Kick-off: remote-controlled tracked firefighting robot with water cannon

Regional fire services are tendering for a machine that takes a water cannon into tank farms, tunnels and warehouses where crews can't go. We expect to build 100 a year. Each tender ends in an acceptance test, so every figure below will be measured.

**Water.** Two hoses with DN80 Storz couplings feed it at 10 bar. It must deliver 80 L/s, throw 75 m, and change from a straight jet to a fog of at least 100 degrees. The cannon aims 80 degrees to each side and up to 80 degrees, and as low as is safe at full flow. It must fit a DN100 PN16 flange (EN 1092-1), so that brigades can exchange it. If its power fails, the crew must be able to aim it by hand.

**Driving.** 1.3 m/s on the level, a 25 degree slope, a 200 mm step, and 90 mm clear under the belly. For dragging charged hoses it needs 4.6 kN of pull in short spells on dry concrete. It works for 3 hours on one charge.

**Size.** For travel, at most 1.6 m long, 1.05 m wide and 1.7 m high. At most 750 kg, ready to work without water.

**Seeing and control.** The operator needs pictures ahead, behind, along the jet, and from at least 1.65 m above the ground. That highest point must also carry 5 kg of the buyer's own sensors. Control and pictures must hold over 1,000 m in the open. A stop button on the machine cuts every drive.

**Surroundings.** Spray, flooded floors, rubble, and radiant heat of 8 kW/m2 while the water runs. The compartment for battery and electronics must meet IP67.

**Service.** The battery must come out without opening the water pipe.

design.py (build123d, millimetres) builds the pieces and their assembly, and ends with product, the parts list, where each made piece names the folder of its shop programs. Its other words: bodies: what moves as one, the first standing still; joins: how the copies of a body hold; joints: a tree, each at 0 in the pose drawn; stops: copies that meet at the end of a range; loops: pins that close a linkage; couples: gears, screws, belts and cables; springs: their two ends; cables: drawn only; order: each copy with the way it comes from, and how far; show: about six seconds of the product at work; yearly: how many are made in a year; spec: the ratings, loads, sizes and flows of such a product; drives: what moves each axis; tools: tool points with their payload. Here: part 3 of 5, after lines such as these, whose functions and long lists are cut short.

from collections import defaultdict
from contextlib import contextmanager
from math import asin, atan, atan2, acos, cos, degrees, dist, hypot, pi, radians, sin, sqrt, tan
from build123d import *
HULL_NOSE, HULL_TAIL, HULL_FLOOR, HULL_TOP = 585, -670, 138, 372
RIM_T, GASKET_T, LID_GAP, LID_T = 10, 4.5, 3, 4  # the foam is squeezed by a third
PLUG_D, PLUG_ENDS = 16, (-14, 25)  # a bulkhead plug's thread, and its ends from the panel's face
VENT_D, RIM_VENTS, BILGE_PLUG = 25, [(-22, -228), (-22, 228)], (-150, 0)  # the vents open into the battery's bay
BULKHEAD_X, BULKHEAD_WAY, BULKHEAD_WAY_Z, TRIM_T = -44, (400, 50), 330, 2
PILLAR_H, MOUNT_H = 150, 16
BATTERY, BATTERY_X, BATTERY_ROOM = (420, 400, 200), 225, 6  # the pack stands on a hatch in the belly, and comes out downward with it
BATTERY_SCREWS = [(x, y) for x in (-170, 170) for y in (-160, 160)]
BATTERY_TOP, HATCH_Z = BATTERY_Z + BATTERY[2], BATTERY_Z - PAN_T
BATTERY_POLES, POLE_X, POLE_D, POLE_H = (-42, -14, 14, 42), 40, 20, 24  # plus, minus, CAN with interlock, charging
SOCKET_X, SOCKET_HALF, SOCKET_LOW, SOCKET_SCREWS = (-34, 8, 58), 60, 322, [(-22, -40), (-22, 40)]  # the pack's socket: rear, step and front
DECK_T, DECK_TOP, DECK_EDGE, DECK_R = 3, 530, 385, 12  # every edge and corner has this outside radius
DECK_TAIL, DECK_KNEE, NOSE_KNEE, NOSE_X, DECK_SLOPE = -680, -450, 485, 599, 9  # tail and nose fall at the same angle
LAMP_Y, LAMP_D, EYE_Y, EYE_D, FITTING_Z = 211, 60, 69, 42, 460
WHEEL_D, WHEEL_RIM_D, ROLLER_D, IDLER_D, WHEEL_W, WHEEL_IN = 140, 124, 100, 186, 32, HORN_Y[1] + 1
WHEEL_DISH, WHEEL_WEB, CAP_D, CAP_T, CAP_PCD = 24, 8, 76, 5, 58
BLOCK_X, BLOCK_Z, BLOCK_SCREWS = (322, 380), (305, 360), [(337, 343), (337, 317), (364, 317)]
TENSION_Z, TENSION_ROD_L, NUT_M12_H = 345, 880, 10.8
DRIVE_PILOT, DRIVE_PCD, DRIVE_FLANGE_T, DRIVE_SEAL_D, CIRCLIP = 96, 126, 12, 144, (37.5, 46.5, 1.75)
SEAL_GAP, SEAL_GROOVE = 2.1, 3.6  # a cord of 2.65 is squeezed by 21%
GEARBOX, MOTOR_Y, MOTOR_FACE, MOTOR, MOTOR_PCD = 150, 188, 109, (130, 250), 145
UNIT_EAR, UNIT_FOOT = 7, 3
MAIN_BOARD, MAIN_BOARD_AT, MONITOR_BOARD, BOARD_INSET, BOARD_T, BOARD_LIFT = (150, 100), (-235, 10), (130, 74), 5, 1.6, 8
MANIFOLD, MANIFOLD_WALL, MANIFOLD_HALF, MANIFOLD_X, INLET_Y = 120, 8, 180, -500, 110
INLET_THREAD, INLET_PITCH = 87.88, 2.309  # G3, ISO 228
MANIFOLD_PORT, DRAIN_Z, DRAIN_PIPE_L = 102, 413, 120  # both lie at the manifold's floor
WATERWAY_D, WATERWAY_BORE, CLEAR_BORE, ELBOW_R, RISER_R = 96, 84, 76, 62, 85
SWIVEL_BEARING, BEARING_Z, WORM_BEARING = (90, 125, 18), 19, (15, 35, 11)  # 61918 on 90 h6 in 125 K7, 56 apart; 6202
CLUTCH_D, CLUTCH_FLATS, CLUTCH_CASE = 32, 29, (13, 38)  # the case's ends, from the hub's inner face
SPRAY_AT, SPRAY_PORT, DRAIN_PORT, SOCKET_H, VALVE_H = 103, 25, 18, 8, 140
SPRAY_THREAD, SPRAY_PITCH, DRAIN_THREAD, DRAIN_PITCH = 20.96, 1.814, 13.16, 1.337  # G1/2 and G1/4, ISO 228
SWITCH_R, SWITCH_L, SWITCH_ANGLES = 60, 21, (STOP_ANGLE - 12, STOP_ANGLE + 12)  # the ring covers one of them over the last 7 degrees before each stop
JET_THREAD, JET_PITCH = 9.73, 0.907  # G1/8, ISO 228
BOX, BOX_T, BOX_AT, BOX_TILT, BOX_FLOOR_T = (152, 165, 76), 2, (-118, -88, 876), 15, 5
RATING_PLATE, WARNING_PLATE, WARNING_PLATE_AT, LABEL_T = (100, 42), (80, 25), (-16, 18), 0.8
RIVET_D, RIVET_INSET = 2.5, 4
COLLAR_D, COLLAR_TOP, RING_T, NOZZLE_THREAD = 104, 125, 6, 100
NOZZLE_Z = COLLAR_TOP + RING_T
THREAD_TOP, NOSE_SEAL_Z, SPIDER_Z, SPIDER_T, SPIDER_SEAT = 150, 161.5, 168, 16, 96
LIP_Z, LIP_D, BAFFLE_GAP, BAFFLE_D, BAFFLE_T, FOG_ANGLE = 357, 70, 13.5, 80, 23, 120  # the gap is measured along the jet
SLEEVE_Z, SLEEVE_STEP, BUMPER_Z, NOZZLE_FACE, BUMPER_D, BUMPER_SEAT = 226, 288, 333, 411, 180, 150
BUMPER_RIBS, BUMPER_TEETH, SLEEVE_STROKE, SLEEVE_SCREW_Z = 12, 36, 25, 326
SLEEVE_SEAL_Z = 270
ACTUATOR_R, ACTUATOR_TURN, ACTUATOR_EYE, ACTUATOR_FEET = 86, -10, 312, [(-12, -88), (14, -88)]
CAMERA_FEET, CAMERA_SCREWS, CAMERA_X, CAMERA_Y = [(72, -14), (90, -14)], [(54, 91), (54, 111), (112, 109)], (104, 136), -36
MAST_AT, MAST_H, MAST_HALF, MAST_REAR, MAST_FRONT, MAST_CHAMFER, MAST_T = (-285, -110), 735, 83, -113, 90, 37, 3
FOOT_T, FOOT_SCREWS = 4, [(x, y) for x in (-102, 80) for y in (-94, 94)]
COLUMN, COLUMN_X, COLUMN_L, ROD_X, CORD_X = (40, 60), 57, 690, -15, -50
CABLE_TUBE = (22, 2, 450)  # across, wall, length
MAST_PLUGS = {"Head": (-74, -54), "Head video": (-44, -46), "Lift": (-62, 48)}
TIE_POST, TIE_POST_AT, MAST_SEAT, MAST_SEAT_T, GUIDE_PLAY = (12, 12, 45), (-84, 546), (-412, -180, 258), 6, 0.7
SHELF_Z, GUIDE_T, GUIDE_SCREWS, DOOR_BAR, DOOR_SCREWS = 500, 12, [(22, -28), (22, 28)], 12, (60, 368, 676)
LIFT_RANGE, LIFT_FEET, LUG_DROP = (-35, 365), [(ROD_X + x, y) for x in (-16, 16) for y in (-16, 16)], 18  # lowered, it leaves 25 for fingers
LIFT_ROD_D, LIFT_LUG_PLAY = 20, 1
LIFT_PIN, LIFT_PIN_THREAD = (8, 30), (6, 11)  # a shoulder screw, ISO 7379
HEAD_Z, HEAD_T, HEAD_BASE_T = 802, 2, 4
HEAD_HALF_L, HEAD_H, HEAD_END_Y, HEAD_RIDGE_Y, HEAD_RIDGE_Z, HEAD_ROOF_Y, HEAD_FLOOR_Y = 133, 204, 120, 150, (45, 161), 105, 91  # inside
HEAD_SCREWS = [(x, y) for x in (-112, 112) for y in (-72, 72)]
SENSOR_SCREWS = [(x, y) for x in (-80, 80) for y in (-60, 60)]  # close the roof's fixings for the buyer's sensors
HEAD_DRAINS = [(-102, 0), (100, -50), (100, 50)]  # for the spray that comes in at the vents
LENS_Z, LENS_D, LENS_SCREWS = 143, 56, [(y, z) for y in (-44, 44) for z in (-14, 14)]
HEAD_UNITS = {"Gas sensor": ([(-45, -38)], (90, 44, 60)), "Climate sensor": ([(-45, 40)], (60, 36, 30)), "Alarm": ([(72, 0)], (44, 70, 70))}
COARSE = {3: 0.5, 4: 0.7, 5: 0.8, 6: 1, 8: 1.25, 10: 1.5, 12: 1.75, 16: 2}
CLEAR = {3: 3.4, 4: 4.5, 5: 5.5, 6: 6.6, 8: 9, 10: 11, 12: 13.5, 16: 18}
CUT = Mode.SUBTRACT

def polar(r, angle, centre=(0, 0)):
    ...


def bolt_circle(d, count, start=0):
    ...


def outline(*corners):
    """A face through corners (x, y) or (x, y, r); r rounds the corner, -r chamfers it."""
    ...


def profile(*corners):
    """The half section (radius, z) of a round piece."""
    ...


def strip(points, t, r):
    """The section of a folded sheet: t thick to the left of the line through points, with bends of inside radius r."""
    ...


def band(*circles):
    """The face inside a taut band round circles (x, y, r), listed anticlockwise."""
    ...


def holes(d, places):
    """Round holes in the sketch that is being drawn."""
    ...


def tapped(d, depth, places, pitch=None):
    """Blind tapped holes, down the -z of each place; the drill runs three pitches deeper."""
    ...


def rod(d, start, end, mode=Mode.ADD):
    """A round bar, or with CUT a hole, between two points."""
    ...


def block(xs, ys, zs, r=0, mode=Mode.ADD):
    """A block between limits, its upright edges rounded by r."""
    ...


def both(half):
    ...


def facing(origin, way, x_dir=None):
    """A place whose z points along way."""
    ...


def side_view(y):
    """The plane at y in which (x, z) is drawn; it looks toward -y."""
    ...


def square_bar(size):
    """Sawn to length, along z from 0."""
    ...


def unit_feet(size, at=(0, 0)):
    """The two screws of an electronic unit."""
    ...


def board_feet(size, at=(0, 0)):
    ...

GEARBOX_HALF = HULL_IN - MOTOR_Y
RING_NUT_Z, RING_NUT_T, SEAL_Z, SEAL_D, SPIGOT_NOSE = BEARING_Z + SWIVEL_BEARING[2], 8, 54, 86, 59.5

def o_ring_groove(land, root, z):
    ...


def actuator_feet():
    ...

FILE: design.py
def make_nozzle_ring():
    """Clamped between collar and nozzle; carries the actuator and the camera."""
    with BuildPart() as ring:
        with BuildSketch():
            Circle(61)
            add(band((0, 0, 40), *[(*p, 13) for p in actuator_feet()]))
            add(band((0, 0, 30), (*CAMERA_FEET[1], 11)))
            holes(NOZZLE_THREAD + 0.4, [(0, 0)])
            holes(CLEAR[6], actuator_feet())
            holes(5, CAMERA_FEET)
        extrude(amount=RING_T)
    return ring.part


def fog_cone(r):
    """The height of the lip's cone at the radius r; baffle and sleeve are parallel to it, so that the fog doesn't load the actuator."""
    return LIP_Z + (r - LIP_D / 2) / tan(radians(FOG_ANGLE / 2))


BAFFLE_Z = round(fog_cone(13) + BAFFLE_GAP, 1)


def make_nozzle_body():
    guide, thread, shoulder, root = NOZZLE_THREAD / 2 - 0.08, NOZZLE_THREAD / 2, SPIDER_Z + SPIDER_T, NOZZLE_THREAD / 2 - SEAL_GAP
    groove = o_ring_groove(guide, root, SLEEVE_SEAL_Z)
    lip = [(guide, fog_cone(48), -1), (48, fog_cone(48)), (LIP_D / 2, LIP_Z), (LIP_D / 2, LIP_Z - 10), (WATERWAY_BORE / 2, LIP_Z - 50)]
    socket = [(SPIDER_SEAT / 2, shoulder), (SPIDER_SEAT / 2, THREAD_TOP + 7), (SPIDER_SEAT / 2 + 0.7, THREAD_TOP + 4), (thread + 0.3, THREAD_TOP + 4), (thread + 0.3, THREAD_TOP), (thread, THREAD_TOP)]
    with BuildPart() as body:
        revolve(profile((thread, NOZZLE_Z, -1), (56, NOZZLE_Z, -1), (56, 190, -2), (guide, 190), *groove, *lip, (WATERWAY_BORE / 2, shoulder), *socket), Axis.Z)
    return body.part


def make_spider():
    """Its three arms carry the 4 kN that the water puts on the baffle."""
    with BuildPart() as spider:
        with BuildSketch():
            Circle(SPIDER_SEAT / 2 - 0.3)
            Circle(WATERWAY_BORE / 2, mode=CUT)
            Circle(12)
            with PolarLocations(WATERWAY_BORE / 4 + 1, 3):
                Rectangle(WATERWAY_BORE / 2 + 2, 9)
            holes(12.2, [(0, 0)])
        extrude(amount=SPIDER_T)
    return spider.part


def make_baffle_stem():
    seat = SPIDER_Z + SPIDER_T
    with BuildPart() as stem:
        revolve(profile((0, SPIDER_Z - 16), (6, SPIDER_Z - 16, -1.2), (6, SPIDER_Z + 1), (4.7, SPIDER_Z + 1), (4.7, SPIDER_Z + 4), (6, SPIDER_Z + 4), (6, seat), (12, seat, -1), (12, BAFFLE_Z), (0, BAFFLE_Z)), Axis.Z)
        tapped(10, 20, [Pos(0, 0, BAFFLE_Z)])
    return stem.part


def make_baffle():
    """Its gap over the lip is a ring 11.7 wide, of 2360 mm2: 80 L/s at 36 m/s, with the 6.5 bar that inlets and waterway leave of 10."""
    r = BAFFLE_D / 2
    with BuildPart() as baffle:
        revolve(profile((CLEAR[10] / 2, BAFFLE_Z), (13, BAFFLE_Z), (r, fog_cone(r) + BAFFLE_GAP), (r, BAFFLE_Z + BAFFLE_T, -2), (CLEAR[10] / 2, BAFFLE_Z + BAFFLE_T)), Axis.Z)
    return baffle.part


SLEEVE_SCREW = facing((70, 0, SLEEVE_SCREW_Z), (1, 0, 0))


def make_nozzle_sleeve():
    """Forward, its bore turns the cone into a straight jet; drawn back, its mouth goes on from the lip's cone."""
    bore, top = NOZZLE_THREAD / 2, NOZZLE_FACE - 8
    with BuildPart() as sleeve:
        revolve(profile((bore, SLEEVE_Z, -1), (55, SLEEVE_Z), (59, SLEEVE_Z + 8), (59, SLEEVE_STEP), (70, SLEEVE_STEP, -4), (70, BUMPER_Z), (BUMPER_SEAT / 2, BUMPER_Z, -1), (BUMPER_SEAT / 2, top, -1), (BUMPER_SEAT / 2 - 4, top), (bore, top - fog_cone(BUMPER_SEAT / 2 - 4) + fog_cone(bore))), Axis.Z)
        block(both(20), (-80, -68), (ACTUATOR_EYE - 12, ACTUATOR_EYE + 12), mode=CUT)
        tapped(6, 10, [facing((0, -68, ACTUATOR_EYE), (0, -1, 0))])
        tapped(5, 8, [SLEEVE_SCREW])
    return sleeve.part


def make_bumper():
    r, waist = BUMPER_D / 2, BUMPER_Z + 48
    with BuildPart() as bumper:
        revolve(profile((BUMPER_SEAT / 2, BUMPER_Z), (r - 6, BUMPER_Z, 7), (r - 5, waist), (r, waist, 1), (r, NOZZLE_FACE, 2), (BUMPER_SEAT / 2, NOZZLE_FACE)), Axis.Z)
        with BuildSketch(Plane.XY.offset(BUMPER_Z + 8)):
            with PolarLocations(r - 7, BUMPER_RIBS):
                RectangleRounded(10, 14, 3)
        extrude(amount=waist - BUMPER_Z - 7)
        with BuildSketch(Plane.XY.offset(NOZZLE_FACE)):
            with PolarLocations(r - 7, BUMPER_TEETH):
                Rectangle(24, 6)
        extrude(amount=-6, mode=CUT)
    return bumper.part


def make_nozzle_actuator():
    """Its tube stands at (0, -ACTUATOR_R), the motor beside it."""
    y = -ACTUATOR_R
    with BuildPart() as actuator:
        block((-21, 62), (y - 21, y + 24), (NOZZLE_Z + 24, NOZZLE_Z + 46), 18)
        rod(40, (0, y, NOZZLE_Z + 46), (0, y, 262))
        rod(44, (41, y + 2, NOZZLE_Z + 46), (41, y + 2, 260))
        for foot in ACTUATOR_FEET:
            rod(14, (*foot, NOZZLE_Z), (*foot, NOZZLE_Z + 24))
            rod(6, (*foot, NOZZLE_Z), (*foot, NOZZLE_Z + 14), CUT)
        rod(26.1, (0, y, 215 - SLEEVE_STROKE), (0, y, 262), CUT)
    return actuator.part


def make_nozzle_actuator_rod():
    y = -ACTUATOR_R
    with BuildPart() as piece:
        rod(26, (0, y, 215), (0, y, BUMPER_Z - 2))
        rod(16, (0, -68, ACTUATOR_EYE), (0, y, ACTUATOR_EYE))
        rod(CLEAR[6], (0, -60, ACTUATOR_EYE), (0, y - 14, ACTUATOR_EYE), CUT)
        rod(11, (0, y - 4, ACTUATOR_EYE), (0, y - 14, ACTUATOR_EYE), CUT)
    return piece.part

def make_camera_bracket():
    x0, x1 = CAMERA_FEET[0][0] - 14, CAMERA_FEET[1][0] + 12
    rear, front, fold = CAMERA_SCREWS[0][0] - 7, CAMERA_SCREWS[2][0] + 10, COLLAR_TOP - 8
    with BuildPart() as bracket:
        extrude(Plane.YZ.offset(x0) * strip([(CAMERA_FEET[0][1] + 10, COLLAR_TOP), (CAMERA_Y - DECK_T, COLLAR_TOP), (CAMERA_Y - DECK_T, fold)], DECK_T, DECK_T), x1 - x0, dir=(1, 0, 0))
        extrude(side_view(CAMERA_Y) * outline((rear, fold, 3), (rear, 82, 4), (x0 + 32, 58, 10), (front, 68, 10), (front, fold, 3)), DECK_T, dir=(0, -1, 0))
        for foot in CAMERA_FEET:
            rod(CLEAR[5], (*foot, COLLAR_TOP), (*foot, COLLAR_TOP - DECK_T), CUT)
        for x, z in CAMERA_SCREWS:
            rod(CLEAR[4], (x, CAMERA_Y, z), (x, CAMERA_Y - DECK_T, z), CUT)
    return bracket.part


def make_nozzle_camera():
    """Looks along the jet from under its sunshade."""
    x = sum(CAMERA_X) / 2
    with BuildPart() as camera:
        block(CAMERA_X, (CAMERA_Y, CAMERA_Y + 44), (74, 146), 10)
        block((CAMERA_X[0] - 20, x + 10), (CAMERA_Y, CAMERA_Y + 44), (136, 146), 10)
        block((CAMERA_SCREWS[0][0] - 5, x), (CAMERA_Y, CAMERA_Y + 11), (85, 117))
        rod(20, (x, CAMERA_Y + 22, 140), (x, CAMERA_Y + 22, 146), CUT)
        for at, z in CAMERA_SCREWS:
            rod(4, (at, CAMERA_Y, z), (at, CAMERA_Y + 10, z), CUT)
    return camera.part


# ======== Mast, drawn from the deck under the middle of the head
def mast_plan(inset=0, rear=MAST_REAR):
    half, front, corner = MAST_HALF - inset, MAST_FRONT - inset, MAST_CHAMFER - inset * (2 - sqrt(2))
    return [(rear, -half), (front - corner, -half), (front, corner - half), (front, half - corner), (front - corner, half), (rear, half)]


def make_mast_sleeve():
    with BuildPart() as sleeve:
        extrude(Pos(0, 0, FOOT_T) * strip(mast_plan(), MAST_T, MAST_T), MAST_H - MAST_T - FOOT_T, dir=(0, 0, 1))
        rod(10, (-9, -MAST_HALF, 596), (-9, 0, 596), CUT)  # vent
    return sleeve.part


def make_mast_foot():
    with BuildPart() as foot:
        with BuildSketch():
            add(outline((-128, -106, 8), (118, -106, -24), (118, 106, -24), (-128, 106, 8)))
            holes(CLEAR[6], FOOT_SCREWS + LIFT_FEET)
            holes(PLUG_D + 0.5, MAST_PLUGS.values())
        extrude(amount=FOOT_T)
    return foot.part


def column_way(play):
    with Locations((COLUMN_X, 0)):
        RectangleRounded(COLUMN[0] + play, COLUMN[1] + play, 3, mode=CUT)


def make_mast_cap():
    with BuildPart() as cap:
        with BuildSketch():
            add(outline(*[(x, y, 6 if x > MAST_REAR else 0) for x, y in mast_plan()]))
            column_way(4)
            with Locations((MAST_REAR, 0)):
                RectangleRounded(2 * (8 - MAST_REAR), 64, 10, mode=CUT)
            holes(CLEAR[5], GUIDE_SCREWS)
        extrude(amount=MAST_T)
    return cap.part


def make_mast_shelf():
    with BuildPart() as shelf:
        with BuildSketch():
            add(outline(*[(x, y, 4) for x, y in mast_plan(MAST_T + 0.1, 12)]))
            column_way(4)
            holes(CLEAR[5], GUIDE_SCREWS)
        extrude(amount=MAST_T)
    return shelf.part


def make_column_guide():
    with BuildPart() as guide:
        block((12, MAST_FRONT - MAST_T - 1), both(42), (0, GUIDE_T))
        with BuildSketch():
            with Locations((COLUMN_X, 0)):
                RectangleRounded(COLUMN[0] + GUIDE_PLAY, COLUMN[1] + GUIDE_PLAY, 4.5)
            with Locations(*GUIDE_SCREWS):
                Circle(2.5)  # M5
        extrude(amount=GUIDE_T, mode=CUT)
    return guide.part


def make_door_bar():
    with BuildPart() as bar:
        block((0, DOOR_BAR), both(DOOR_BAR / 2), (20, MAST_H - 20))
        for z in DOOR_SCREWS:
            rod(5, (0, 0, z), (DOOR_BAR, 0, z), CUT)
    return bar.part


DOOR_Y = MAST_HALF - MAST_T - DOOR_BAR / 2


def make_mast_door():
    with BuildPart() as door:
        with BuildSketch():
            with Locations((0, (MAST_H + FOOT_T - MAST_T) / 2)):
                RectangleRounded(2 * (MAST_HALF - MAST_T) - 1, MAST_H - MAST_T - FOOT_T - 2, 2)
            holes(CLEAR[5], [(y, z) for y in both(DOOR_Y) for z in DOOR_SCREWS])
        extrude(amount=MAST_T)
    return door.part


def make_column():
    with BuildPart() as column:
        with BuildSketch():
            RectangleRounded(*COLUMN, 5)
            RectangleRounded(COLUMN[0] - 2 * MAST_T, COLUMN[1] - 2 * MAST_T, 5 - MAST_T, mode=CUT)
        extrude(amount=COLUMN_L)
    return column.part


LIFT_EYE_Z = HEAD_Z - HEAD_BASE_T - LUG_DROP
LIFT_TUBE_TOP, LIFT_PISTON_Z = 660, 150


def make_lift_actuator():
    with BuildPart() as actuator:
        block(both(24), (-24, 72), (0, 48), 12)
        rod(40, (0, 0, 48), (0, 0, LIFT_TUBE_TOP))
        rod(46, (0, 47, 48), (0, 47, 150))
        rod(LIFT_ROD_D + 0.1, (0, 0, LIFT_PISTON_Z + LIFT_RANGE[0]), (0, 0, LIFT_TUBE_TOP), CUT)
        for x, y in LIFT_FEET:
            rod(6, (x - ROD_X, y, 0), (x - ROD_X, y, 14), CUT)
    return actuator.part


def make_lift_rod():
    eye = LIFT_EYE_Z - FOOT_T
    with BuildPart() as piece:
        rod(LIFT_ROD_D, (0, 0, LIFT_PISTON_Z), (0, 0, eye + 11))
        rod(LIFT_PIN[0], (0, -12, eye), (0, 12, eye), CUT)
    return piece.part


def make_cable_tube():
    """Leads the head's cable through the mast's cap."""
    with BuildPart() as tube:
        with BuildSketch():
            Circle(CABLE_TUBE[0] / 2)
            Circle(CABLE_TUBE[0] / 2 - CABLE_TUBE[1], mode=CUT)
        extrude(amount=CABLE_TUBE[2])
    return tube.part


def make_tie_post():
    """The head's cables are tied to it above their loop."""
    return square_bar(TIE_POST)


def make_lift_lug():
    with BuildPart() as lug:
        with BuildSketch():
            add(outline((-16, LUG_DROP), (-12, -12, 10), (12, -12, 10), (16, LUG_DROP)))
            holes(8.5, [(0, 0)])
        extrude(amount=FOOT_T)
    return lug.part


# ======== Head, drawn from the middle of its underside; its panels meet at their inner edges, for corner welds
def eave(flat_y, flat_z, ridge_z):
    """The height at which the slope from the roof or floor to the ridge passes the side's ends."""
    return flat_z + (ridge_z - flat_z) * (HEAD_END_Y - flat_y) / (HEAD_RIDGE_Y - flat_y)


HEAD_EAVES = eave(HEAD_FLOOR_Y, HEAD_T, HEAD_RIDGE_Z[0]), eave(HEAD_ROOF_Y, HEAD_H, HEAD_RIDGE_Z[1])


def trim(*corners):
    """Cuts a flat triangle out of a panel, square to the sheet."""
    extrude(Face(Wire.make_polygon(corners)), 2 * HEAD_T, both=True, mode=CUT)


def head_wrap(flat_y, flat_z, ridge_z, eave_z, way):
    """The roof (way 1) or floor (way -1), with a pointed flange along each side."""
    extrude(Plane.YZ * strip([(-HEAD_RIDGE_Y, ridge_z), (-flat_y, flat_z), (flat_y, flat_z), (HEAD_RIDGE_Y, ridge_z)][::way], HEAD_T, HEAD_T), HEAD_HALF_L, both=True)
    for x in both(HEAD_HALF_L):
        for s in (-1, 1):
            trim((0, s * HEAD_RIDGE_Y, ridge_z), (x, s * HEAD_END_Y, eave_z), (x, s * HEAD_RIDGE_Y, ridge_z))


def make_head_roof():
    with BuildPart() as roof:
        head_wrap(HEAD_ROOF_Y, HEAD_H, HEAD_RIDGE_Z[1], HEAD_EAVES[1], 1)
        for at in SENSOR_SCREWS:
            rod(8.7, (*at, HEAD_H), (*at, HEAD_H + HEAD_T), CUT)  # M6 clinch nuts
    return roof.part


def make_head_floor():
    with BuildPart() as floor:
        head_wrap(HEAD_FLOOR_Y, HEAD_T, HEAD_RIDGE_Z[0], HEAD_EAVES[0], -1)
        with BuildSketch():
            RectangleRounded(224, 124, 6)
            with Locations(*HEAD_SCREWS):
                Circle(3.2)  # M5 clinch nuts
        extrude(amount=HEAD_T, mode=CUT)
    return floor.part


def make_head_side():
    with BuildPart() as side:
        extrude(Pos(0, 0, HEAD_EAVES[0]) * strip([(-HEAD_HALF_L, HEAD_END_Y), (0, HEAD_RIDGE_Y), (HEAD_HALF_L, HEAD_END_Y)], HEAD_T, HEAD_T), HEAD_EAVES[1] - HEAD_EAVES[0], dir=(0, 0, 1))
        for s in (-1, 1):
            end, ridge = Vector(s * HEAD_HALF_L, HEAD_END_Y), Vector(0, HEAD_RIDGE_Y)
            half = Plane(ridge, x_dir=end - ridge, z_dir=(end - ridge).cross(Vector(0, 0, 1)))
            length = (end - ridge).length
            for eave_z, ridge_z in zip(HEAD_EAVES, HEAD_RIDGE_Z):
                extrude(half * outline((-2, ridge_z), (2, ridge_z), (length, eave_z), (-2, eave_z)), 2 * HEAD_T, both=True, mode=CUT)
            with BuildSketch(half):
                with Locations(*[(60 + 2.2 * k, 56 + 6.5 * k) for k in range(6)]):
                    SlotOverall(78, 3)
            extrude(amount=2 * HEAD_T, both=True, mode=CUT)
    return side.part


def head_end():
    half = [(HEAD_FLOOR_Y, HEAD_T), (HEAD_END_Y, HEAD_EAVES[0]), (HEAD_END_Y, HEAD_EAVES[1]), (HEAD_ROOF_Y, HEAD_H)]
    return outline(*half, *[(-y, z) for y, z in half[::-1]])


def make_head_face():
    with BuildPart() as face:
        with BuildSketch():
            add(head_end())
            holes(LENS_D + 0.5, [(0, LENS_Z)])
            holes(CLEAR[3], [(y, LENS_Z + z) for y, z in LENS_SCREWS])
            holes(3, [(y, 54 + z) for i in range(-4, 5) for j in range(-4, 5) for y, z in [polar(9 * j, 60, (9 * i, 0))] if abs(i + j) <= 4])
        extrude(amount=HEAD_T)
    return face.part


def make_head_back():
    with BuildPart() as back:
        extrude(head_end(), HEAD_T)
    return back.part


def make_head_base():
    with BuildPart() as base:
        with BuildSketch():
            RectangleRounded(2 * HEAD_HALF_L - 10, 2 * HEAD_FLOOR_Y - 8, 6)
            holes(CLEAR[5], HEAD_SCREWS)
            holes(4, [foot for ats, size in HEAD_UNITS.values() for at in ats for foot in unit_feet(size, at)])
            holes(CABLE_TUBE[0] + 0.3, [(CORD_X, 0)])
            holes(8, HEAD_DRAINS)
        extrude(amount=HEAD_BASE_T)
    return base.part


# ======== Standard parts and bought units, to their catalogue sizes
# head across, head high, key
SCREWS = {
    "ISO4762": {4: (7, 4, 3), 5: (8.5, 5, 4), 6: (10, 6, 5), 8: (13, 8, 6), 10: (16, 10, 8), 12: (18, 12, 10)},
    "ISO7380": {3: (5.7, 1.65, 2), 4: (7.6, 2.2, 2.5), 5: (9.5, 2.75, 3), 6: (10.5, 3.3, 4), 8: (14, 4.4, 5), 10: (17.5, 5.5, 6)},
    "ISO4017": {5: (8, 3.5, 0), 8: (13, 5.3, 0), 12: (18, 7.5, 0), 16: (24, 10, 0)},
}


def hexagon(flats, z0, z1, mode=Mode.ADD):
    extrude(Pos(0, 0, z0) * outline(*bolt_circle(flats / cos(radians(30)), 6)), z1 - z0, dir=(0, 0, 1), mode=mode)


def make_screw(standard, d, length):
    across, high, key = SCREWS[standard][d]
    head = {"ISO4762": [(across / 2, 0), (across / 2, high, -d / 10)], "ISO7380": [(across / 2, 0), (across / 2, high * 0.15), (across * 0.42, high * 0.6), (key * 0.68, high)], "ISO4017": [(d / 2, 0.5), (d / 4, high)]}
    with BuildPart() as screw:
        revolve(profile((0, -length), (d / 2, -length, -min(0.6, d / 8)), (d / 2, 0), *head[standard], (0, high)), Axis.Z)
        if key:
            hexagon(key, high * 0.45, high, CUT)
        else:
            hexagon(across, 0, high)
    return screw.part


def make_shoulder_screw():
    """Its nut seats on the shoulder, and so can't squeeze the lugs."""
    (d, length), (thread_d, thread_l) = LIFT_PIN, LIFT_PIN_THREAD
    r, end = (d - 0.03) / 2, -length - thread_l
    with BuildPart() as screw:
        revolve(profile((0, end), (thread_d / 2, end, -0.6), (thread_d / 2, -length), (r, -length), (r, 0), (6.5, 0), (6.5, 5.5, -0.6), (0, 5.5)), Axis.Z)
        hexagon(4, 2.2, 5.5, CUT)
    return screw.part


def make_threaded_rod(d, length):
    with BuildPart() as piece:
        revolve(profile((0, -length), (d / 2, -length, -0.6), (d / 2, 0, -0.6), (0, 0)), Axis.Z)
    return piece.part


def make_weld_stud():
    """With the collar that the arc leaves."""
    with BuildPart() as stud:
        revolve(profile((0, 0), (5, 0), (5, 3.5, -1), (4, 3.5), (4, 25, -0.6), (0, 25)), Axis.Z)
    return stud.part


def make_grease_nipple():
    with BuildPart() as nipple:
        revolve(profile((0, -5), (3, -5, -0.5), (3, 0), (2.2, 3), (2.2, 6), (3.25, 8), (2, 10), (0, 10)), Axis.Z)
        hexagon(7, 0, 3)
    return nipple.part


def make_nut(d, flats, high):
    with BuildPart() as nut:
        hexagon(flats, 0, high)
        Hole(d / 2)
    return nut.part


def make_ring(bore, outside, high):
    """A washer, a round nut or a lip seal."""
    with BuildPart() as ring:
        revolve(profile((bore / 2, 0), (outside / 2, 0), (outside / 2, high), (bore / 2, high)), Axis.Z)
    return ring.part


def race(size):
    return round(size[0] + 0.32 * (size[1] - size[0]), 1)


def make_inner_ring(size):
    with BuildPart() as ring:
        revolve(profile((size[0] / 2, 0, -0.5), (race(size) / 2, 0), (race(size) / 2, size[2]), (size[0] / 2, size[2], -0.5)), Axis.Z)
    return ring.part


def make_outer_ring(size):
    """With the balls and both seals."""
    inner, land, outside, w = race(size) / 2 + 0.05, (size[1] + size[0] - race(size)) / 2, size[1] / 2, size[2]
    with BuildPart() as ring:
        revolve(profile((inner, 0.3), (land, 0.3), (land, 0), (outside, 0, -0.5), (outside, w, -0.5), (land, w), (land, w - 0.3), (inner, w - 0.3)), Axis.Z)
    return ring.part


def make_o_ring(bore, cord):
    with BuildPart() as ring:
        Torus((bore + cord) / 2, cord / 2)
    return ring.part


def make_circlip():
    with BuildPart() as clip:
        add(make_ring(*CIRCLIP))
        block((0, CIRCLIP[1]), both(2), (0, CIRCLIP[2]), mode=CUT)
    return clip.part


def make_edge_trim(length, width, t):
    """Lines a slot or a round hole in a plate of thickness t; its flange lies on z = 0."""
    with BuildPart() as lining:
        for grown, z0, z1, mode in ((8, 0, TRIM_T, Mode.ADD), (-0.1, -t - 1, 0, Mode.ADD), (-2 * TRIM_T, -t - 1, TRIM_T, CUT)):
            with BuildSketch(Plane.XY.offset(z0)):
                SlotOverall(length + grown, width + grown) if length > width else Circle((width + grown) / 2)
            extrude(amount=z1 - z0, mode=mode)
    return lining.part


def make_key(size):
    with BuildPart() as key:
        with BuildSketch():
            SlotOverall(size[2], size[0])
        extrude(amount=size[1])
    return key.part


def make_dowel(d, length):
    with BuildPart() as dowel:
        revolve(profile((0, 0), (d / 2, 0, -0.5), (d / 2, length, -0.5), (0, length)), Axis.Z)
    return dowel.part


def make_rivet(d, grip):
    r, high = 0.875 * d, 0.6 * d
    with BuildPart() as rivet:
        revolve(profile((0, -grip - high), (r, -grip - high, 0.95 * high), (r, -grip), (d / 2, -grip), (d / 2, 0), (r, 0), (r, high, 0.95 * high), (0, high)), Axis.Z)
    return rivet.part


def make_clinch_nut(d, shank, body, high):
    with BuildPart() as nut:
        revolve(profile((d / 2, -0.9), (shank / 2, -0.9), (shank / 2, 0), (body / 2, 0), (body / 2, high), (d / 2, high)), Axis.Z)
    return nut.part


def make_gland():
    with BuildPart() as gland:
        revolve(profile((0, -8), (8, -8), (8, 1), (7.6, 1), (7.6, 5.5), (10.6, 5.5), (10.6, 25, 4), (0, 25)), Axis.Z)
        hexagon(19, 0, 3.5)
        rod(10.5, (0, 0, -8), (0, 0, 25), CUT)
    return gland.part


def make_bulkhead_plug():
    """A panel socket with its plug screwed on; the inner lead is plugged in behind."""
    (rear, front), r = PLUG_ENDS, PLUG_D / 2
    with BuildPart() as plug:
        revolve(profile((0, rear), (r, rear, -1), (r, 1), (7.6, 1), (7.6, 5.5), (10.6, 5.5), (10.6, 17, -1), (7, 17), (5, front), (0, front)), Axis.Z)
        hexagon(19, 0, 3.5)
    return plug.part


def make_relief_vent():
    with BuildPart() as vent:
        revolve(profile((9, -RIM_T), (VENT_D / 2, -RIM_T, -1), (VENT_D / 2, 0), (14, 0), (14, 16, 3), (0, 16), (0, 8), (9, 8)), Axis.Z)
        hexagon(29, 0, 5)
        rod(18, (0, 0, 0), (0, 0, 8), CUT)
    return vent.part


def make_box_breather():
    """Its mouth looks down its -y, away from the spray."""
    with BuildPart() as breather:
        revolve(profile((0, -12), (PLUG_D / 2, -12, -1), (PLUG_D / 2, 0), (11, 0), (11, 3), (8, 3), (8, 13), (0, 13)), Axis.Z)
        revolve(Pos(0, 0, 13) * outline((0, -24), (9.5, -24, -1), (9.5, 11, 5), (0, 11)), Axis((0, 0, 13), (0, 1, 0)))
        rod(12, (0, -24, 13), (0, -18, 13), CUT)
    return breather.part


def make_board_post():
    with BuildPart() as post:
        hexagon(5.5, 0, BOARD_LIFT)
        rod(3, (0, 0, -4), (0, 0, 0))
        rod(3, (0, 0, 2), (0, 0, BOARD_LIFT), CUT)
    return post.part


def make_rubber_mount():
    with BuildPart() as mount:
        revolve(profile((0, -12), (4, -12), (4, 0), (12.5, 0), (12.5, MOUNT_H), (4, MOUNT_H), (4, 5), (0, 5)), Axis.Z)
    return mount.part


def make_battery():
    """With a grip at each end, and shrouded contacts on top; they are dead until the socket closes their interlock."""
    (a, b), h = (BATTERY[0] / 2, BATTERY[1] / 2), BATTERY[2]
    pole = Solid.revolve(profile((0, 0), (POLE_D / 2, 0), (POLE_D / 2, POLE_H, -4), (0, POLE_H)), 360, Axis.Z)
    with BuildPart() as battery:
        block(both(a), both(b), (0, h), 10)
        chamfer(battery.edges().group_by(Axis.Z)[-1], 6)
        for ends in ((-a, 30 - a), (a - 30, a)):
            block(ends, both(120), (h - 70, h - 35), mode=CUT)
        with Locations(*[(POLE_X - BATTERY_X, y, h) for y in BATTERY_POLES]):
            add(pole)
        for at in BATTERY_SCREWS:
            rod(10, (*at, 0), (*at, 22), CUT)
    return battery.part


def make_battery_socket():
    """Hangs under the rim; its contacts float by 2 each way, and its cables leave aft."""
    (rear, step, front), mouth = SOCKET_X, BATTERY_TOP + 4
    with BuildPart() as socket:
        extrude(Plane.XZ * outline((rear, SOCKET_LOW, 3), (step, SOCKET_LOW, 3), (step, mouth), (front, mouth, 3), (front, HULL_TOP, 3), (rear, HULL_TOP)), SOCKET_HALF, both=True)
        for y in BATTERY_POLES:
            rod(POLE_D + 0.05, (POLE_X, y, mouth), (POLE_X, y, BATTERY_TOP + POLE_H + 2), CUT)
        for at in SOCKET_SCREWS:
            rod(6, (*at, HULL_TOP), (*at, HULL_TOP - 14), CUT)
    return socket.part


def make_unit(size):
    """A cased unit with two feet and its plug on top."""
    (a, b), h = (size[0] / 2, size[1] / 2), size[2]
    with BuildPart() as unit:
        block(both(a), both(b), (0, h - 6), 3)
        block(both(a + 2 * UNIT_EAR), both(min(b, 12)), (0, UNIT_FOOT), 3)
        block(both(a * 0.6), both(6), (h - 6, h))
        with Locations(*[(x, y, UNIT_FOOT) for x, y in unit_feet(size)]):
            Hole(CLEAR[4] / 2)
    return unit.part


# thread, length behind the panel, then the half section in front of it
FITTINGS = {
    "Headlamp": (LAMP_D, 48, [(38, 0), (38, 2), (34, 2), (20, 4.5), (0, 5)]),
    "Driving camera": (EYE_D, 46, [(24, 0), (24, 2), (18, 2), (18, -2), (9, -2), (7, 1), (0, 2)]),
    "Range sensor": (EYE_D, 40, [(24, 0), (24, 2), (19, 2), (19, 0.5), (0, 0.5)]),
    "Stop button": (22, 44, [(15, 0), (15, 10), (9, 10), (9, 18), (20, 18), (20, 30, 7), (0, 32)]),
    "Isolator": (32, 52, [(28, 0), (28, 6, 2), (16, 6), (16, 30, 4), (0, 30)]),
    "Charging socket": (32, 34, [(22, 0), (22, 4), (19, 4), (19, 22, 2), (0, 22)]),
    "Main fuse": (42, 50, [(27, 0), (27, 5), (23, 5), (23, 40, 4), (0, 40)]),
    "Auxiliary fuse": (22, 40, [(15, 0), (15, 4), (12, 4), (12, 24, 3), (0, 24)]),
    "Service socket": (22, 20, [(17, 0), (17, 3), (12, 3), (12, 20, 3), (0, 20)]),
    "Video antenna": (16, 16, [(11, 0), (11, 3), (7, 3), (7, 24), (5, 26), (5, 157), *[(9 - 2.5 * (k % 2), 159 + 2.5 * k) for k in range(17)], (4, 200), (4, 257), (6.5, 259), (6.5, 305), (3, 307), (3, 654), (4.5, 656), (4.5, 664), (2, 666), (2, 835), (0, 835)]),
}
FITTING_PITCH, PANEL_NUT_T = 1.5, 6


def make_fitting(name):
    d, depth, front = FITTINGS[name]
    with BuildPart() as fitting:
        revolve(profile((0, -depth), (d / 2, -depth, -1), (d / 2, 0), *front), Axis.Z)
    return fitting.part


def make_headlamp():
    """A lens stands over each of its seven diodes."""
    with BuildPart() as lamp:
        add(make_fitting("Headlamp"))
        with Locations(Pos(0, 0, 0), *[Pos(x, y, -0.4) for x, y in bolt_circle(34, 6)]):
            add(Solid.revolve(profile((0, 0), (5, 0), (5, 6.5, 3), (0, 6.5)), 360, Axis.Z))
    return lamp.part


def make_panel_nut(d):
    return make_ring(d, d + 10, PANEL_NUT_T)


def make_radio_antenna():
    """Its knuckle stands the whip upright on the deck's slope."""
    whip = profile((0, 0), (6, 0), (6, 58), (3, 64), (3, 342), (5.5, 346), (5.5, 410), (2, 414), (2, 848), (0, 848))
    with BuildPart() as antenna:
        revolve(profile((0, -16), (8, -16, -1), (8, 0), (11, 0), (11, 3), (7, 9), (0, 9)), Axis.Z)
        add(Pos(0, 0, 6) * Rot(0, DECK_SLOPE, 0) * Solid.revolve(whip, 360, Axis.Z))
    return antenna.part


PLUG_L, PLUG_LEAN = 82, Pos(0, 0, 12) * Rot(0, -28, 0)


def make_monitor_plug():
    """With its socket, which is screwed into the deck."""
    with BuildPart() as plug:
        revolve(profile((0, -16), (8, -16, -1), (8, 0), (11, 0), (11, 3), (9, 3), (9, 15, 4), (0, 15)), Axis.Z)
        add(PLUG_LEAN * Solid.revolve(profile((0, 0), (8, 0), (8, 26), (11, 26, -1), (11, 46, -1), (8.5, 46), (8.5, PLUG_L - 12), (6, PLUG_L), (0, PLUG_L)), 360, Axis.Z))
    return plug.part


def make_eye_bolt():
    with BuildPart() as bolt:
        revolve(profile((0, -14), (5, -14, -0.6), (5, 0), (12.5, 0), (12.5, 3), (8, 8), (0, 8)), Axis.Z)
        with Locations(Pos(0, 0, 21) * Rot(90, 0, 0)):
            Torus(15, 4.5)
    return bolt.part


def make_inlet():
    """DN80 Storz coupling on a clapper check valve; z = 0 bears on the stub's shoulder."""
    with BuildPart() as inlet:
        revolve(profile((INLET_THREAD / 2, 0), (54, 0, -2), (54, 98), (63, 102), (63, 128, -2), (44, 128), (44, 118), (CLEAR_BORE / 2, 118), (CLEAR_BORE / 2, 24), (INLET_THREAD / 2, 24)), Axis.Z)
        for y in both(52):
            block(both(12), (y - 4, y + 4), (128, 138))
    return inlet.part


def make_curtain_valve():
    r = SPRAY_THREAD / 2
    with BuildPart() as valve:
        revolve(profile((6, -12), (r, -12, -1), (r, 0), (14, 0), (14, VALVE_H), (r, VALVE_H), (r, VALVE_H - 16), (6, VALVE_H - 16)), Axis.Z)
        hexagon(34, 48, 92)
        rod(32, (12, 0, 70), (46, 0, 70))
        block((46, 100), both(18), (53, 87), 4)
        for s in (-1, 1):
            rod(22, (62, s * 18, 70), (62, s * 21, 70))
            rod(14, (62, s * 21, 70), (62, s * 26, 70))
        rod(12, (0, 0, 0), (0, 0, VALVE_H), CUT)
    return valve.part


def make_drain_valve():
    with BuildPart() as valve:
        revolve(profile((0, -10), (DRAIN_THREAD / 2, -10, -1), (DRAIN_THREAD / 2, 0), (8, 0), (8, 14), (12, 14), (12, 28, 3), (0, 28)), Axis.Z)
        hexagon(19, 0, 7)
    return valve.part


def make_drain_pipe():
    r = DRAIN_THREAD / 2
    with BuildPart() as pipe:
        revolve(profile((4, -MANIFOLD_WALL), (r, -MANIFOLD_WALL, -1), (r, 0), (9, 0), (9, DRAIN_PIPE_L), (r, DRAIN_PIPE_L), (r, DRAIN_PIPE_L - 14), (4, DRAIN_PIPE_L - 14)), Axis.Z)
    return pipe.part


def make_proximity_switch():
    with BuildPart() as switch:
        revolve(profile((0, 0), (4, 0), (4, 18), (5, 18), (5, SWITCH_L), (0, SWITCH_L)), Axis.Z)
    return switch.part


def make_head_camera():
    """Its flange lies behind the head's face; z = 0 is that face's inside."""
    with BuildPart() as camera:
        revolve(profile((0, -90), (30, -90, -3), (30, 0), (LENS_D / 2, 0), (LENS_D / 2, 5, -1), (21, 5), (19, -1), (11, -1), (9, 2), (0, 3)), Axis.Z)
        block(both(50), both(22), (-6, 0), 4)
        rod(38, (0, 0, -1), (0, 0, 0), CUT)
        rod(20, (0, 0, -1), (0, 0, 1))
        for x, y in LENS_SCREWS:
            rod(3, (x, y, -6), (x, y, 0), CUT)
    return camera.part


# ======== The pieces
pieces = {}
RED, BLACK, HULL_GREY = "#e0222e paint", "#26272b paint", "#3d464e paint"
STEEL, PLATE, BAR, INOX, ALU, SHEET_ALU = "mild steel S235", "structural steel S355", "steel C45", "stainless steel 304", "aluminium 6061-T6", "aluminium 5052-H32"


def made(material, finish, *names, **more):
    for name in names:
        pieces[name] = {"folder": name.lower().replace(" ", "_"), "material": material, "finish": finish, **more}


def bought(what, finish, grams=None, **parts):
    """A unit and its parts; each part is its own words for the product."""
    for name, words in parts.items():
        pieces[name.replace("_", " ")] = {"bought": what, "finish": finish, **({"grams": grams} if grams else {}), **words}


def thread(male, d, start, end, pitch=None):
    return {"male": male, "d": d, "pitch": pitch or COARSE[d], "from": list(start), "to": list(end)}


def along_z(male, d, z0, z1, pitch=None):
    return thread(male, d, (0, 0, z0), (0, 0, z1), pitch)


made(STEEL, HULL_GREY, "Hull pan", "Hull rim", "Bulkhead", "Standoff", "Pillar", "Hatch frame", "Tow eye", "Lid")
made(PLATE, HULL_GREY, "Hull side", "Battery hatch")
made(STEEL, RED, "Deck", "Hood", "Mast seat", "Tie post", "Mast sleeve", "Mast foot", "Mast cap", "Mast shelf", "Door bar", "Mast door", "Column")
made("steel DC01", RED, "Head roof", "Head floor", "Head side", "Head face", "Head back")
made(STEEL, HULL_GREY, "Head base", "Lift lug", "Cable tube")
made(PLATE, BLACK, "Frame plate", "Arm plate", "Front arm plate", "Fork plate", "Inner fork plate", "Fork bridge", "Wheel cap", "Hub cap", "Rod guide", "Fork guide", "Arm boss", "Pivot sleeve", "Roller boss", "Drive housing", "Frame spacer")
made(PLATE, BLACK, "Tension block", threads=[thread(False, 12, (BLOCK_X[1], TENSION_Z, 0), (BLOCK_X[1] - 21.5, TENSION_Z, 0))])
made(BAR, BLACK, "Sprocket hub")
made(BAR, "zinc steel", "Clamp bar", "Frame washer")
made(BAR, "zinc steel", "Axle", threads=[along_z(True, 16, s * (WHEEL_IN + WHEEL_WEB + 11), s * (WHEEL_IN + WHEEL_WEB - 0.5), 1.5) for s in (-1, 1)])
made(INOX, "stainless steel", "Pivot pin", "Upper damper pin", "Lower damper pin")
made("alloy steel 42CrMo4", "zinc steel", "Drive shaft")
made("wear steel 450 HB", BLACK, "Sprocket disc")
made("phosphor bronze", "bronze", "Worm wheel")
made("stainless steel 420", "stainless steel", "Worm")
made(ALU, "#2b2c30 anodised aluminium", "Road wheel", "Roller", "Idler", "Worm cap", "Handwheel stay", "Nozzle sleeve", "Baffle")
made(ALU, "#2b2c30 anodised aluminium", "Nozzle body", threads=[along_z(False, NOZZLE_THREAD, NOZZLE_Z, THREAD_TOP, 2)])
made(ALU, "#2b2c30 anodised aluminium", "Spray head", threads=[along_z(True, SPRAY_THREAD, -14, -4, SPRAY_PITCH)])
made(SHEET_ALU, "aluminium", "Tray", "Heat plate")
made(SHEET_ALU, BLACK, "Box shell", "Box floor", "Camera bracket")
made("brass C260", "brass", "Rating plate")
made(SHEET_ALU, "aluminium", "Warning plate")
made("rubber NR", "#222326 rubber", "Tyre")
made("rubber EPDM", "#2b2d31 rubber", "Bumper", "Flange gasket")
made("foam", "#2b2d31 rubber", "Lid gasket", "Hatch gasket")  # closed-cell EPDM
made("acetal (POM)", "white plastic", "Column guide")
made("FR4", "green", "Main board", "Monitor board")
made(INOX, "stainless steel", "Eye post", "Manifold", "Manifold end", "Inlet stub", "Main pipe", "Riser pipe", "Saddle", "Cross member", "Yoke", "Saddle shim", "Side shim", "Post shim", "Pedestal flange", "Pedestal tube", "Gusset", "Swivel housing", "Swivel cover", "Riser bend", "Return elbow", "Outlet elbow", "Pan limit ring", "Tilt limit ring", "Curtain socket", "Drain socket", "Box bracket", "Spider")
made(INOX, "stainless steel", "Baffle stem", threads=[along_z(True, 12, SPIDER_Z - 16, SPIDER_Z + 1)])
made(INOX, BLACK, "Riser neck", "Deck flange", "Nozzle ring", "Handwheel shaft")
made(INOX, "stainless steel", "Swivel spigot", threads=[along_z(True, SWIVEL_BEARING[0], RING_NUT_Z + RING_NUT_T + 1, RING_NUT_Z + 0.5, 1.5)])
made(INOX, "stainless steel", "Outlet collar", threads=[along_z(True, NOZZLE_THREAD, THREAD_TOP, NOZZLE_Z + 3, 2)])
made("phosphor bronze", "bronze", "Ring nut", threads=[along_z(False, SWIVEL_BEARING[0], 0, RING_NUT_T, 1.5)])

bought("rubber track 180 x 74 x 43, staggered chevron tread, steel links 160 wide with guide horns, aramid cords, flame-retardant", "#34383c rubber", 34000, Track={"material": "rubber NR"})
bought("BEARING 6204", "steel", Wheel_bearing_inner={}, Wheel_bearing_outer={})
bought("BEARING 6004", "steel", Roller_bearing_inner={}, Roller_bearing_outer={})
bought("BEARING 6202", "steel", Worm_bearing_inner={}, Worm_bearing_outer={})
bought("ball bearing 6208-2RS, 40 x 80 x 18", "steel", Drive_bearing_inner={"grams": 130}, Drive_bearing_outer={"grams": 240})
bought("stainless ball bearing 61918-2RS, 90 x 125 x 18", "steel", Swivel_bearing_inner={"grams": 220}, Swivel_bearing_outer={"grams": 370})
bought("coil-over damper, 150 between eyes, with bump buffer, spring 180 N/mm, free length 92", "chrome", Damper_rod={"grams": 160}, Damper_body={"grams": 280}, Damper_spring={"grams": 230, "material": "spring steel"},
       Damper_buffer={"grams": 6, "material": "TPU", "finish": "black rubber"})
bought("right-angle bevel-planetary gearbox 30:1, 700 N m, hollow output 40", "dark grey paint", Gearbox_output={"grams": 740}, Gearbox_input={"grams": 400}, Gearbox_case={"grams": 16000, "threads": [
    *[thread(False, 10, (x, y, s * GEARBOX_HALF), (x, y, s * (GEARBOX_HALF - 22))) for x, y in bolt_circle(DRIVE_PCD, 6, 30) for s in (-1, 1)],
    *[thread(False, 8, (MOTOR_FACE, y, z), (MOTOR_FACE - 14, y, z)) for y, z in bolt_circle(MOTOR_PCD, 4, 45)]]})
bought("brushless servo motor 48 V 3 kW 3000 rpm, 9.5 N m, with 24 V spring brake and encoder", "black paint", Motor_stator={"grams": 10500}, Motor_rotor={"grams": 3500})
bought("DC gear motor 24 V 60 W 145 rpm, 3 N m, with open-collector Hall encoder and through shaft, IP67", BLACK, Gearmotor_output={"grams": 250, "finish": "stainless steel"}, Gearmotor_case={"grams": 2100})
bought("linear actuator 24 V 20 W, 500 N, stroke 25, self-locking, with end switches, IP67", "#e8ecee paint", Nozzle_actuator_rod={"grams": 120}, Nozzle_actuator={"grams": 680, "threads": [thread(False, 6, (*f, NOZZLE_Z), (*f, NOZZLE_Z + 14)) for f in ACTUATOR_FEET]})
bought("linear actuator 24 V 70 W, 1000 N, stroke 400, self-locking, with end switches, IP66", "aluminium", Lift_rod={"grams": 700, "finish": "chrome"}, Lift_actuator={"grams": 1900, "threads": [thread(False, 6, (x - ROD_X, y, 0), (x - ROD_X, y, 14)) for x, y in LIFT_FEET]})
bought("lithium battery pack 48 V 100 Ah in a sealed metal case with M10 bushes, with management board, protection, thermistors and blind-mate plug", "blue paint", 50000, Battery={"threads": [thread(False, 10, (*at, 0), (*at, 22)) for at in BATTERY_SCREWS]})
bought("blind-mate power socket 58 V 200 A, 400 A peak, with floating contacts and interlock", "black plastic", 480, Battery_socket={"threads": [thread(False, 6, (*at, HULL_TOP), (*at, HULL_TOP - 14)) for at in SOCKET_SCREWS]})
bought("servo driver 48 V 100 A, 200 A peak, CAN, with brake output and precharge", "black paint", 1100, Traction_driver={})
bought("isolated DC converter 48 V to 24 V 15 A, short-circuit proof", "aluminium", 480, Converter_24_V={})
bought("isolated DC converter 48 V to 12 V 8 A, short-circuit proof", "aluminium", 220, Converter_12_V={})
bought("radio modem 433 MHz, 12 V 5 W, serial, 115 kbit/s, range 1400 m", "dark grey paint", 150, Radio={})
bought("COFDM video transmitter 1.4 GHz, 12 V 12 W, Ethernet, 10 Mbit/s, range 1400 m", "aluminium", 260, Video_transmitter={})
bought("video encoder 12 V 6 W, 4 isolated inputs 1080p, H.265 at 2 Mbit/s each, Ethernet", "dark grey paint", 140, Video_encoder={})
bought("DC contactor 400 A, coil 24 V", "black plastic", 620, Contactor={})
bought("electronic circuit breaker 24 V 8 A, current-limiting, self-resetting", "grey plastic", 90, Monitor_breaker={})
bought("isolated CAN repeater 9 to 36 V 1 W, bears 58 V on the bus, cuts off a shorted or stuck segment", "grey plastic", 50, CAN_repeater={})
bought("flammable gas sensor 12 V 1 W, CAN, IP65", "grey plastic", 320, Gas_sensor={})
bought("temperature and humidity sensor 12 V, CAN, IP65", "white plastic", 80, Climate_sensor={})
bought("sound and light alarm 12 V 6 W, IP65", "black plastic", 240, Alarm={})
for name, what, finish, grams in (
    ("Headlamp", "LED headlamp 24 V 18 W, IP67", "#e6eef6 plastic", 260), ("Driving camera", "camera 1080p 12 V 3 W, IP67", "#56606a paint", 150), ("Range sensor", "ultrasonic range sensor 12 V, IP67", "white plastic", 90),
    ("Stop button", "emergency stop button, 2 NC, IP67", "red plastic", 70), ("Isolator", "battery isolator switch 400 A, IP67", "black plastic", 340), ("Charging socket", "charging socket 58 V 30 A with cap, IP67", "black plastic", 90),
    ("Main fuse", "fuse 300 A 58 V in a panel holder with screw cap, IP67", "black plastic", 260), ("Auxiliary fuse", "fuse 15 A 58 V in a panel holder with screw cap, IP67", "black plastic", 40),
    ("Service socket", "CAN service socket with cap, IP67", "dark grey plastic", 30), ("Video antenna", "whip antenna 1.4 GHz with spring base", "stainless steel", 190)):
    bought(what, finish, grams, **{name: {"threads": [along_z(True, FITTINGS[name][0], 0, -FITTINGS[name][1], FITTING_PITCH)]}})
bought("whip antenna 433 MHz with knuckle base", "stainless steel", 150, Radio_antenna={"threads": [along_z(True, 16, 0, -16, FITTING_PITCH)]})
bought("angled circular plug and socket, 6 poles, 16 A, IP67", "chrome", 110, Monitor_plug={"threads": [along_z(True, 16, 0, -16, FITTING_PITCH)]})
bought("circular plug and panel socket, keyed, M16 x 1.5, IP67", "nickel", 40, Bulkhead_plug={"threads": [along_z(True, PLUG_D, 0, PLUG_ENDS[0], FITTING_PITCH)]})
bought("battery vent M25 x 1.5: breather membrane, and relief valve that opens at 50 mbar, IP67", "stainless steel", 60, Relief_vent={"threads": [along_z(True, VENT_D, 0, -RIM_T, FITTING_PITCH)]})

bought("zoom camera 1080p 12 V 5 W behind toughened glass, IP67", "aluminium", 520, Head_camera={"threads": [thread(False, 3, (x, y, 0), (x, y, -6)) for x, y in LENS_SCREWS]})
bought("camera 1080p 12 V 3 W with sunshade, IP67", "white paint", 260, Nozzle_camera={"threads": [thread(False, 4, (x, CAMERA_Y, z), (x, CAMERA_Y + 10, z)) for x, z in CAMERA_SCREWS]})
bought("inductive proximity switch M8 x 1, 24 V, NPN, 1.5 mm on all metals", "stainless steel", 6, Proximity_switch={"threads": [along_z(True, 8, 0, 18, 1)]})
bought("solenoid valve G1/2, 24 V 10 W, with strainer and nipples", "#6c747c paint", 780, Curtain_valve={"threads": [along_z(True, SPRAY_THREAD, 0, -12, SPRAY_PITCH), along_z(False, SPRAY_THREAD, VALVE_H, VALVE_H - 16, SPRAY_PITCH)]})
bought("drain valve G1/4", "chrome", 60, Drain_valve={"threads": [along_z(True, DRAIN_THREAD, 0, -10, DRAIN_PITCH)]})
bought("extension nipple G1/4 x 120, stainless", "stainless steel", 190, Drain_pipe={"threads": [along_z(True, DRAIN_THREAD, 0, -MANIFOLD_WALL, DRAIN_PITCH), along_z(False, DRAIN_THREAD, DRAIN_PIPE_L, DRAIN_PIPE_L - 14, DRAIN_PITCH)]})
bought("short full-cone nozzle G1/8, 120 degrees, 5.5 L/min at 7 bar", "black paint", 6, Spray_nozzle={"material": "brass C360", "threads": [along_z(True, JET_THREAD, 0, -7, JET_PITCH)]})
bought("grease nipple M6, DIN 71412, stainless", "stainless steel", 3, Grease_nipple={"threads": [along_z(True, 6, 0, -5)]})
bought("weld-in ball corner, R12 x 3, trimmed to 81 degrees", RED, Ball_corner={"material": STEEL})
bought("weld stud M8 x 25, ISO 13918", "steel", 10, Weld_stud={"material": STEEL, "threads": [along_z(True, 8, 25, 9)]})
bought("flanged bronze bush 20 x 23 x 21.5 with grease pockets, ISO 3547", "bronze", Pivot_bush={"material": "phosphor bronze"})
bought("DN80 Storz inlet with clapper check valve, G3 with its gasket", "aluminium", 1900, Inlet={"threads": [along_z(False, INLET_THREAD, 0, 24, INLET_PITCH)]})
bought("two-spoke handwheel 170 with folding handle", BLACK, Handwheel={"material": "aluminium A356", "grams": 440}, Handwheel_handle={"material": "PA6-GF30", "grams": 40})
bought("sealed friction slip clutch, set to 4.5 N m both ways, bore 12", "blackened steel", Slip_clutch_hub={"grams": 50}, Slip_clutch_case={"grams": 95, "threads": [along_z(False, 5, CLUTCH_CASE[1], CLUTCH_CASE[1] - 9)]})
bought("angled breather M16 x 1.5 with membrane, IP67", "black plastic", 12, Box_breather={"threads": [along_z(True, PLUG_D, 0, -12, FITTING_PITCH)]})
bought("eye bolt M10, DIN 580", RED, 90, Eye_bolt={"threads": [along_z(True, 10, 0, -14)]})
bought("rubber mount 25 x 16, M8 stud and socket", "black rubber", 25, Rubber_mount={"threads": [along_z(True, 8, 0, -12), along_z(False, 8, MOUNT_H, 5)]})
bought("hexagon spacer M3 x 8, stud and socket", "brass", 2, Board_post={"threads": [along_z(True, 3, 0, -4), along_z(False, 3, BOARD_LIFT, 2)]})
bought("shoulder screw 8 x 30, M6, ISO 7379", "stainless steel", Shoulder_screw={"material": INOX, "threads": [along_z(True, LIFT_PIN_THREAD[0], -LIFT_PIN[1], -LIFT_PIN[1] - LIFT_PIN_THREAD[1])]})
bought("double-lip shaft seal 50 x 80 x 10", "black rubber", 45, Shaft_seal={"material": "rubber NBR"})
bought("circlip 40 x 1.75, DIN 471", "steel", 7, Circlip={"material": "spring steel", "flexible": True})
bought("bonded sealing washer 6.7 x 11 x 1", "stainless steel", Sealing_washer_M6={"material": INOX})
bought("bonded sealing washer 10.7 x 16 x 1.5", "stainless steel", Sealing_washer_M10={"material": INOX})
bought("wedge-locking washer pair 8.7 x 13.5 x 2", "stainless steel", Lock_washer_M8={"material": INOX})
bought("large washer 8.4 x 24 x 2, ISO 7093", "stainless steel", Large_washer_M8={"material": INOX})
bought("large washer 10.5 x 30 x 2.5, ISO 7093", "stainless steel", Large_washer_M10={"material": INOX})
bought("shim ring 90 x 100 x 1, from a set of 0.7 to 1.3 in steps of 0.05", "stainless steel", Swivel_shim={"material": INOX})
bought("spacer ring 6.4 x 12 x 3", "stainless steel", Spacer_ring={"material": INOX})
bought("polymer plain bush 20 x 23 x 20", "dark grey plastic", Stay_bush={"material": "acetal (POM)"})
bought("rubber edge trim, angle section", "black rubber", Bulkhead_trim={"material": "rubber EPDM"})
bought("all-metal self-locking thin nut M16 x 1.5", "zinc steel", 18, Wheel_nut={"threads": [along_z(False, 16, 0, 8, 1.5)]})
bought("parallel key 12 x 8 x 125, DIN 6885", "steel", 92, Drive_key={})
bought("parallel key 14 x 9 x 70, DIN 6885, stainless", "stainless steel", 66, Hub_key={})
bought("parallel key 8 x 6 x 28 with square ends, stainless", "stainless steel", 10, Swivel_key={})
for what, name, finish in (
    ("ORING 144x2.65", "Housing seal", "black rubber"), ("ORING 92x2.65", "Collar seal", "black rubber"), ("ORING 82x2.65", "Swivel seal", "black rubber"), ("ORING 96x2.65", "Sleeve seal", "black rubber"), ("GLAND M16", "Gland", "nickel"),
    ("ISO4032 M12", "Nut M12", "stainless steel"), ("ISO7040 M8", "Lock nut M8", "stainless steel"), (f"ROD M12x{TENSION_ROD_L}", "Tension rod", "stainless steel"), ("ISO7089 M8", "Washer M8", "stainless steel"), ("ISO7089 M16", "Washer M16", "stainless steel"),
    ("ISO7040 M6", "Lock nut M6", "stainless steel"), ("CLINCH M5", "Clinch nut M5", "zinc steel"), ("CLINCH M6", "Clinch nut M6", "zinc steel"), (f"RIVET {RIVET_D}x{BOX_T + LABEL_T}", "Plate rivet", "aluminium"), ("ISO2338 4x20", "Cross pin", "stainless steel")):
    bought(what, finish, **{name: {}})


# ======== Putting it together: each fit() places copies, gives them to a body, and is a step of the order
# Screws, ring nuts and the nozzle are set with medium thread locker, and pipe threads and glands with sealant; neither is drawn
places, bodies, order = defaultdict(list), defaultdict(list, frame=[]), []
joins, joints, stops, loops, couples, springs, drives = [], [], [], [], [], [], []
bench = [order]
UP, DOWN, FORE, AFT = (0, 0, 1), (0, 0, -1), (1, 0, 0), (-1, 0, 0)
SIDES = {"right": -1, "left": 1}
FLIP = Rot(180, 0, 0)
BUTTON, CAP, HEX = "ISO7380", "ISO4762", "ISO4017"


def xyz(vector):
    return [round(v, 6) + 0.0 for v in Vector(vector)]


def point(place, x=0, y=0, z=0):
    return xyz((place * Pos(x, y, z)).position)


def way(place, x=0, y=0, z=1):
    return xyz(((place * Pos(x, y, z)).position - place.position).normalized())


def copy(name, place, body="frame"):
    places[name].append(place)
    bodies[body].append(f"{name}-{len(places[name])}")
    return bodies[body][-1]


def step(copies, comes_from=None, travel=None, then=None, **more):
    if then:
        more["path"] = [xyz(move) for move in (Vector(comes_from) * travel, *then)]
    elif comes_from and bench[-1]:
        more.update({"from": xyz(comes_from), "travel": travel})
    bench[-1].append({"put": copies, **more})
    return copies


def fit(name, place, comes_from=None, travel=60, body="frame", **more):
    """One copy, or a list of them; it comes down its own z unless another way is given."""
    many = place if isinstance(place, list) else [place]
    copies = step([copy(name, p, body) for p in many], comes_from or way(many[0]), travel, **more)
    return copies if many is place else copies[0]


@contextmanager
def aside(name, comes_from=None, travel=None, **more):
    bench.append([])
    yield
    steps = bench.pop()
    bench[-1].append({"group": name, "steps": steps})
    bench[-1].append({"put": ["@" + name], **({"from": xyz(comes_from), "travel": travel} if comes_from else {}), **more})


def join(kind, piece, *others):
    joins.extend([piece, other, kind] for other in others)


def screws(standard, d, length, base, spots=((0, 0),), z=0, body="frame", then=None):
    """Screws down the z of base, their heads on the plane z; then is the way out of a tight place."""
    name = f"{ {BUTTON: 'Button screw', CAP: 'Cap screw', HEX: 'Hex bolt'}[standard]} M{d}x{length}"
    bought(f"{standard} M{d}x{length}", "stainless steel", **{name: {}})
    return fit(name, [base * Pos(x, y, z) for x, y in spots], travel=length + 2, body=body, then=then)


def bearing(name, place, inner_body, outer_body, shaft=None, seat=None, comes_from=None, travel=60):
    inner, outer = step([copy(name + " inner", place, inner_body), copy(name + " outer", place, outer_body)], comes_from or way(place), travel)
    for ring, partner in ((inner, shaft), (outer, seat)):
        if partner:
            join("press", ring, partner)
    return inner, outer


def panel_nut(d, place, t, depth, body="frame", then=None):
    bought(f"panel nut M{d} x {FITTING_PITCH}", "nickel", round(d * 0.8), **{f"Panel nut M{d}": {"threads": [along_z(False, d, 0, PANEL_NUT_T, FITTING_PITCH)]}})
    fit(f"Panel nut M{d}", place * Pos(0, 0, -t) * FLIP, travel=depth, body=body, then=then)


def fitting(name, place, t, body="frame", then=None):
    d, depth, _ = FITTINGS[name]
    piece = fit(name, place, travel=depth + 5, body=body)
    panel_nut(d, place, t, depth, body, then)
    return piece


def units(table, base, body="frame"):
    for name, (ats, size) in table.items():
        fit(name, [base * Pos(*at) for at in ats], travel=100, body=body)
    screws(CAP, 4, 8, base, [foot for ats, size in table.values() for at in ats for foot in unit_feet(size, at)], UNIT_FOOT, body)


def board(name, size, base, body="frame"):
    fit("Board post", [base * Pos(*foot) for foot in board_feet(size)], travel=20, body=body)
    fit(name, base * Pos(0, 0, BOARD_LIFT), body=body)
    screws(BUTTON, 3, 6, base, board_feet(size), BOARD_LIFT + BOARD_T, body)


def hinge(name, on, at, axis, **more):
    joints.append({"name": name, "type": "hinge", "on": on, "moves": name, "at": xyz(at), "axis": xyz(axis), **more})
    return name


def slide(name, on, at, axis, span, **more):
    joints.append({"name": name, "type": "slide", "on": on, "moves": name, "at": xyz(at), "axis": xyz(axis), "range": list(span), **more})
    return name


def lateral(at, y, s):
    """A place at (x, z) and y, its own z along s * y."""
    return facing((at[0], y, at[1]), (0, s, 0), FORE)


def upright(y, t, at=(0, 0)):
    """The place of a plate that is drawn in side view about at; y is the middle of its thickness t."""
    return lateral(at, y + t / 2, -1)
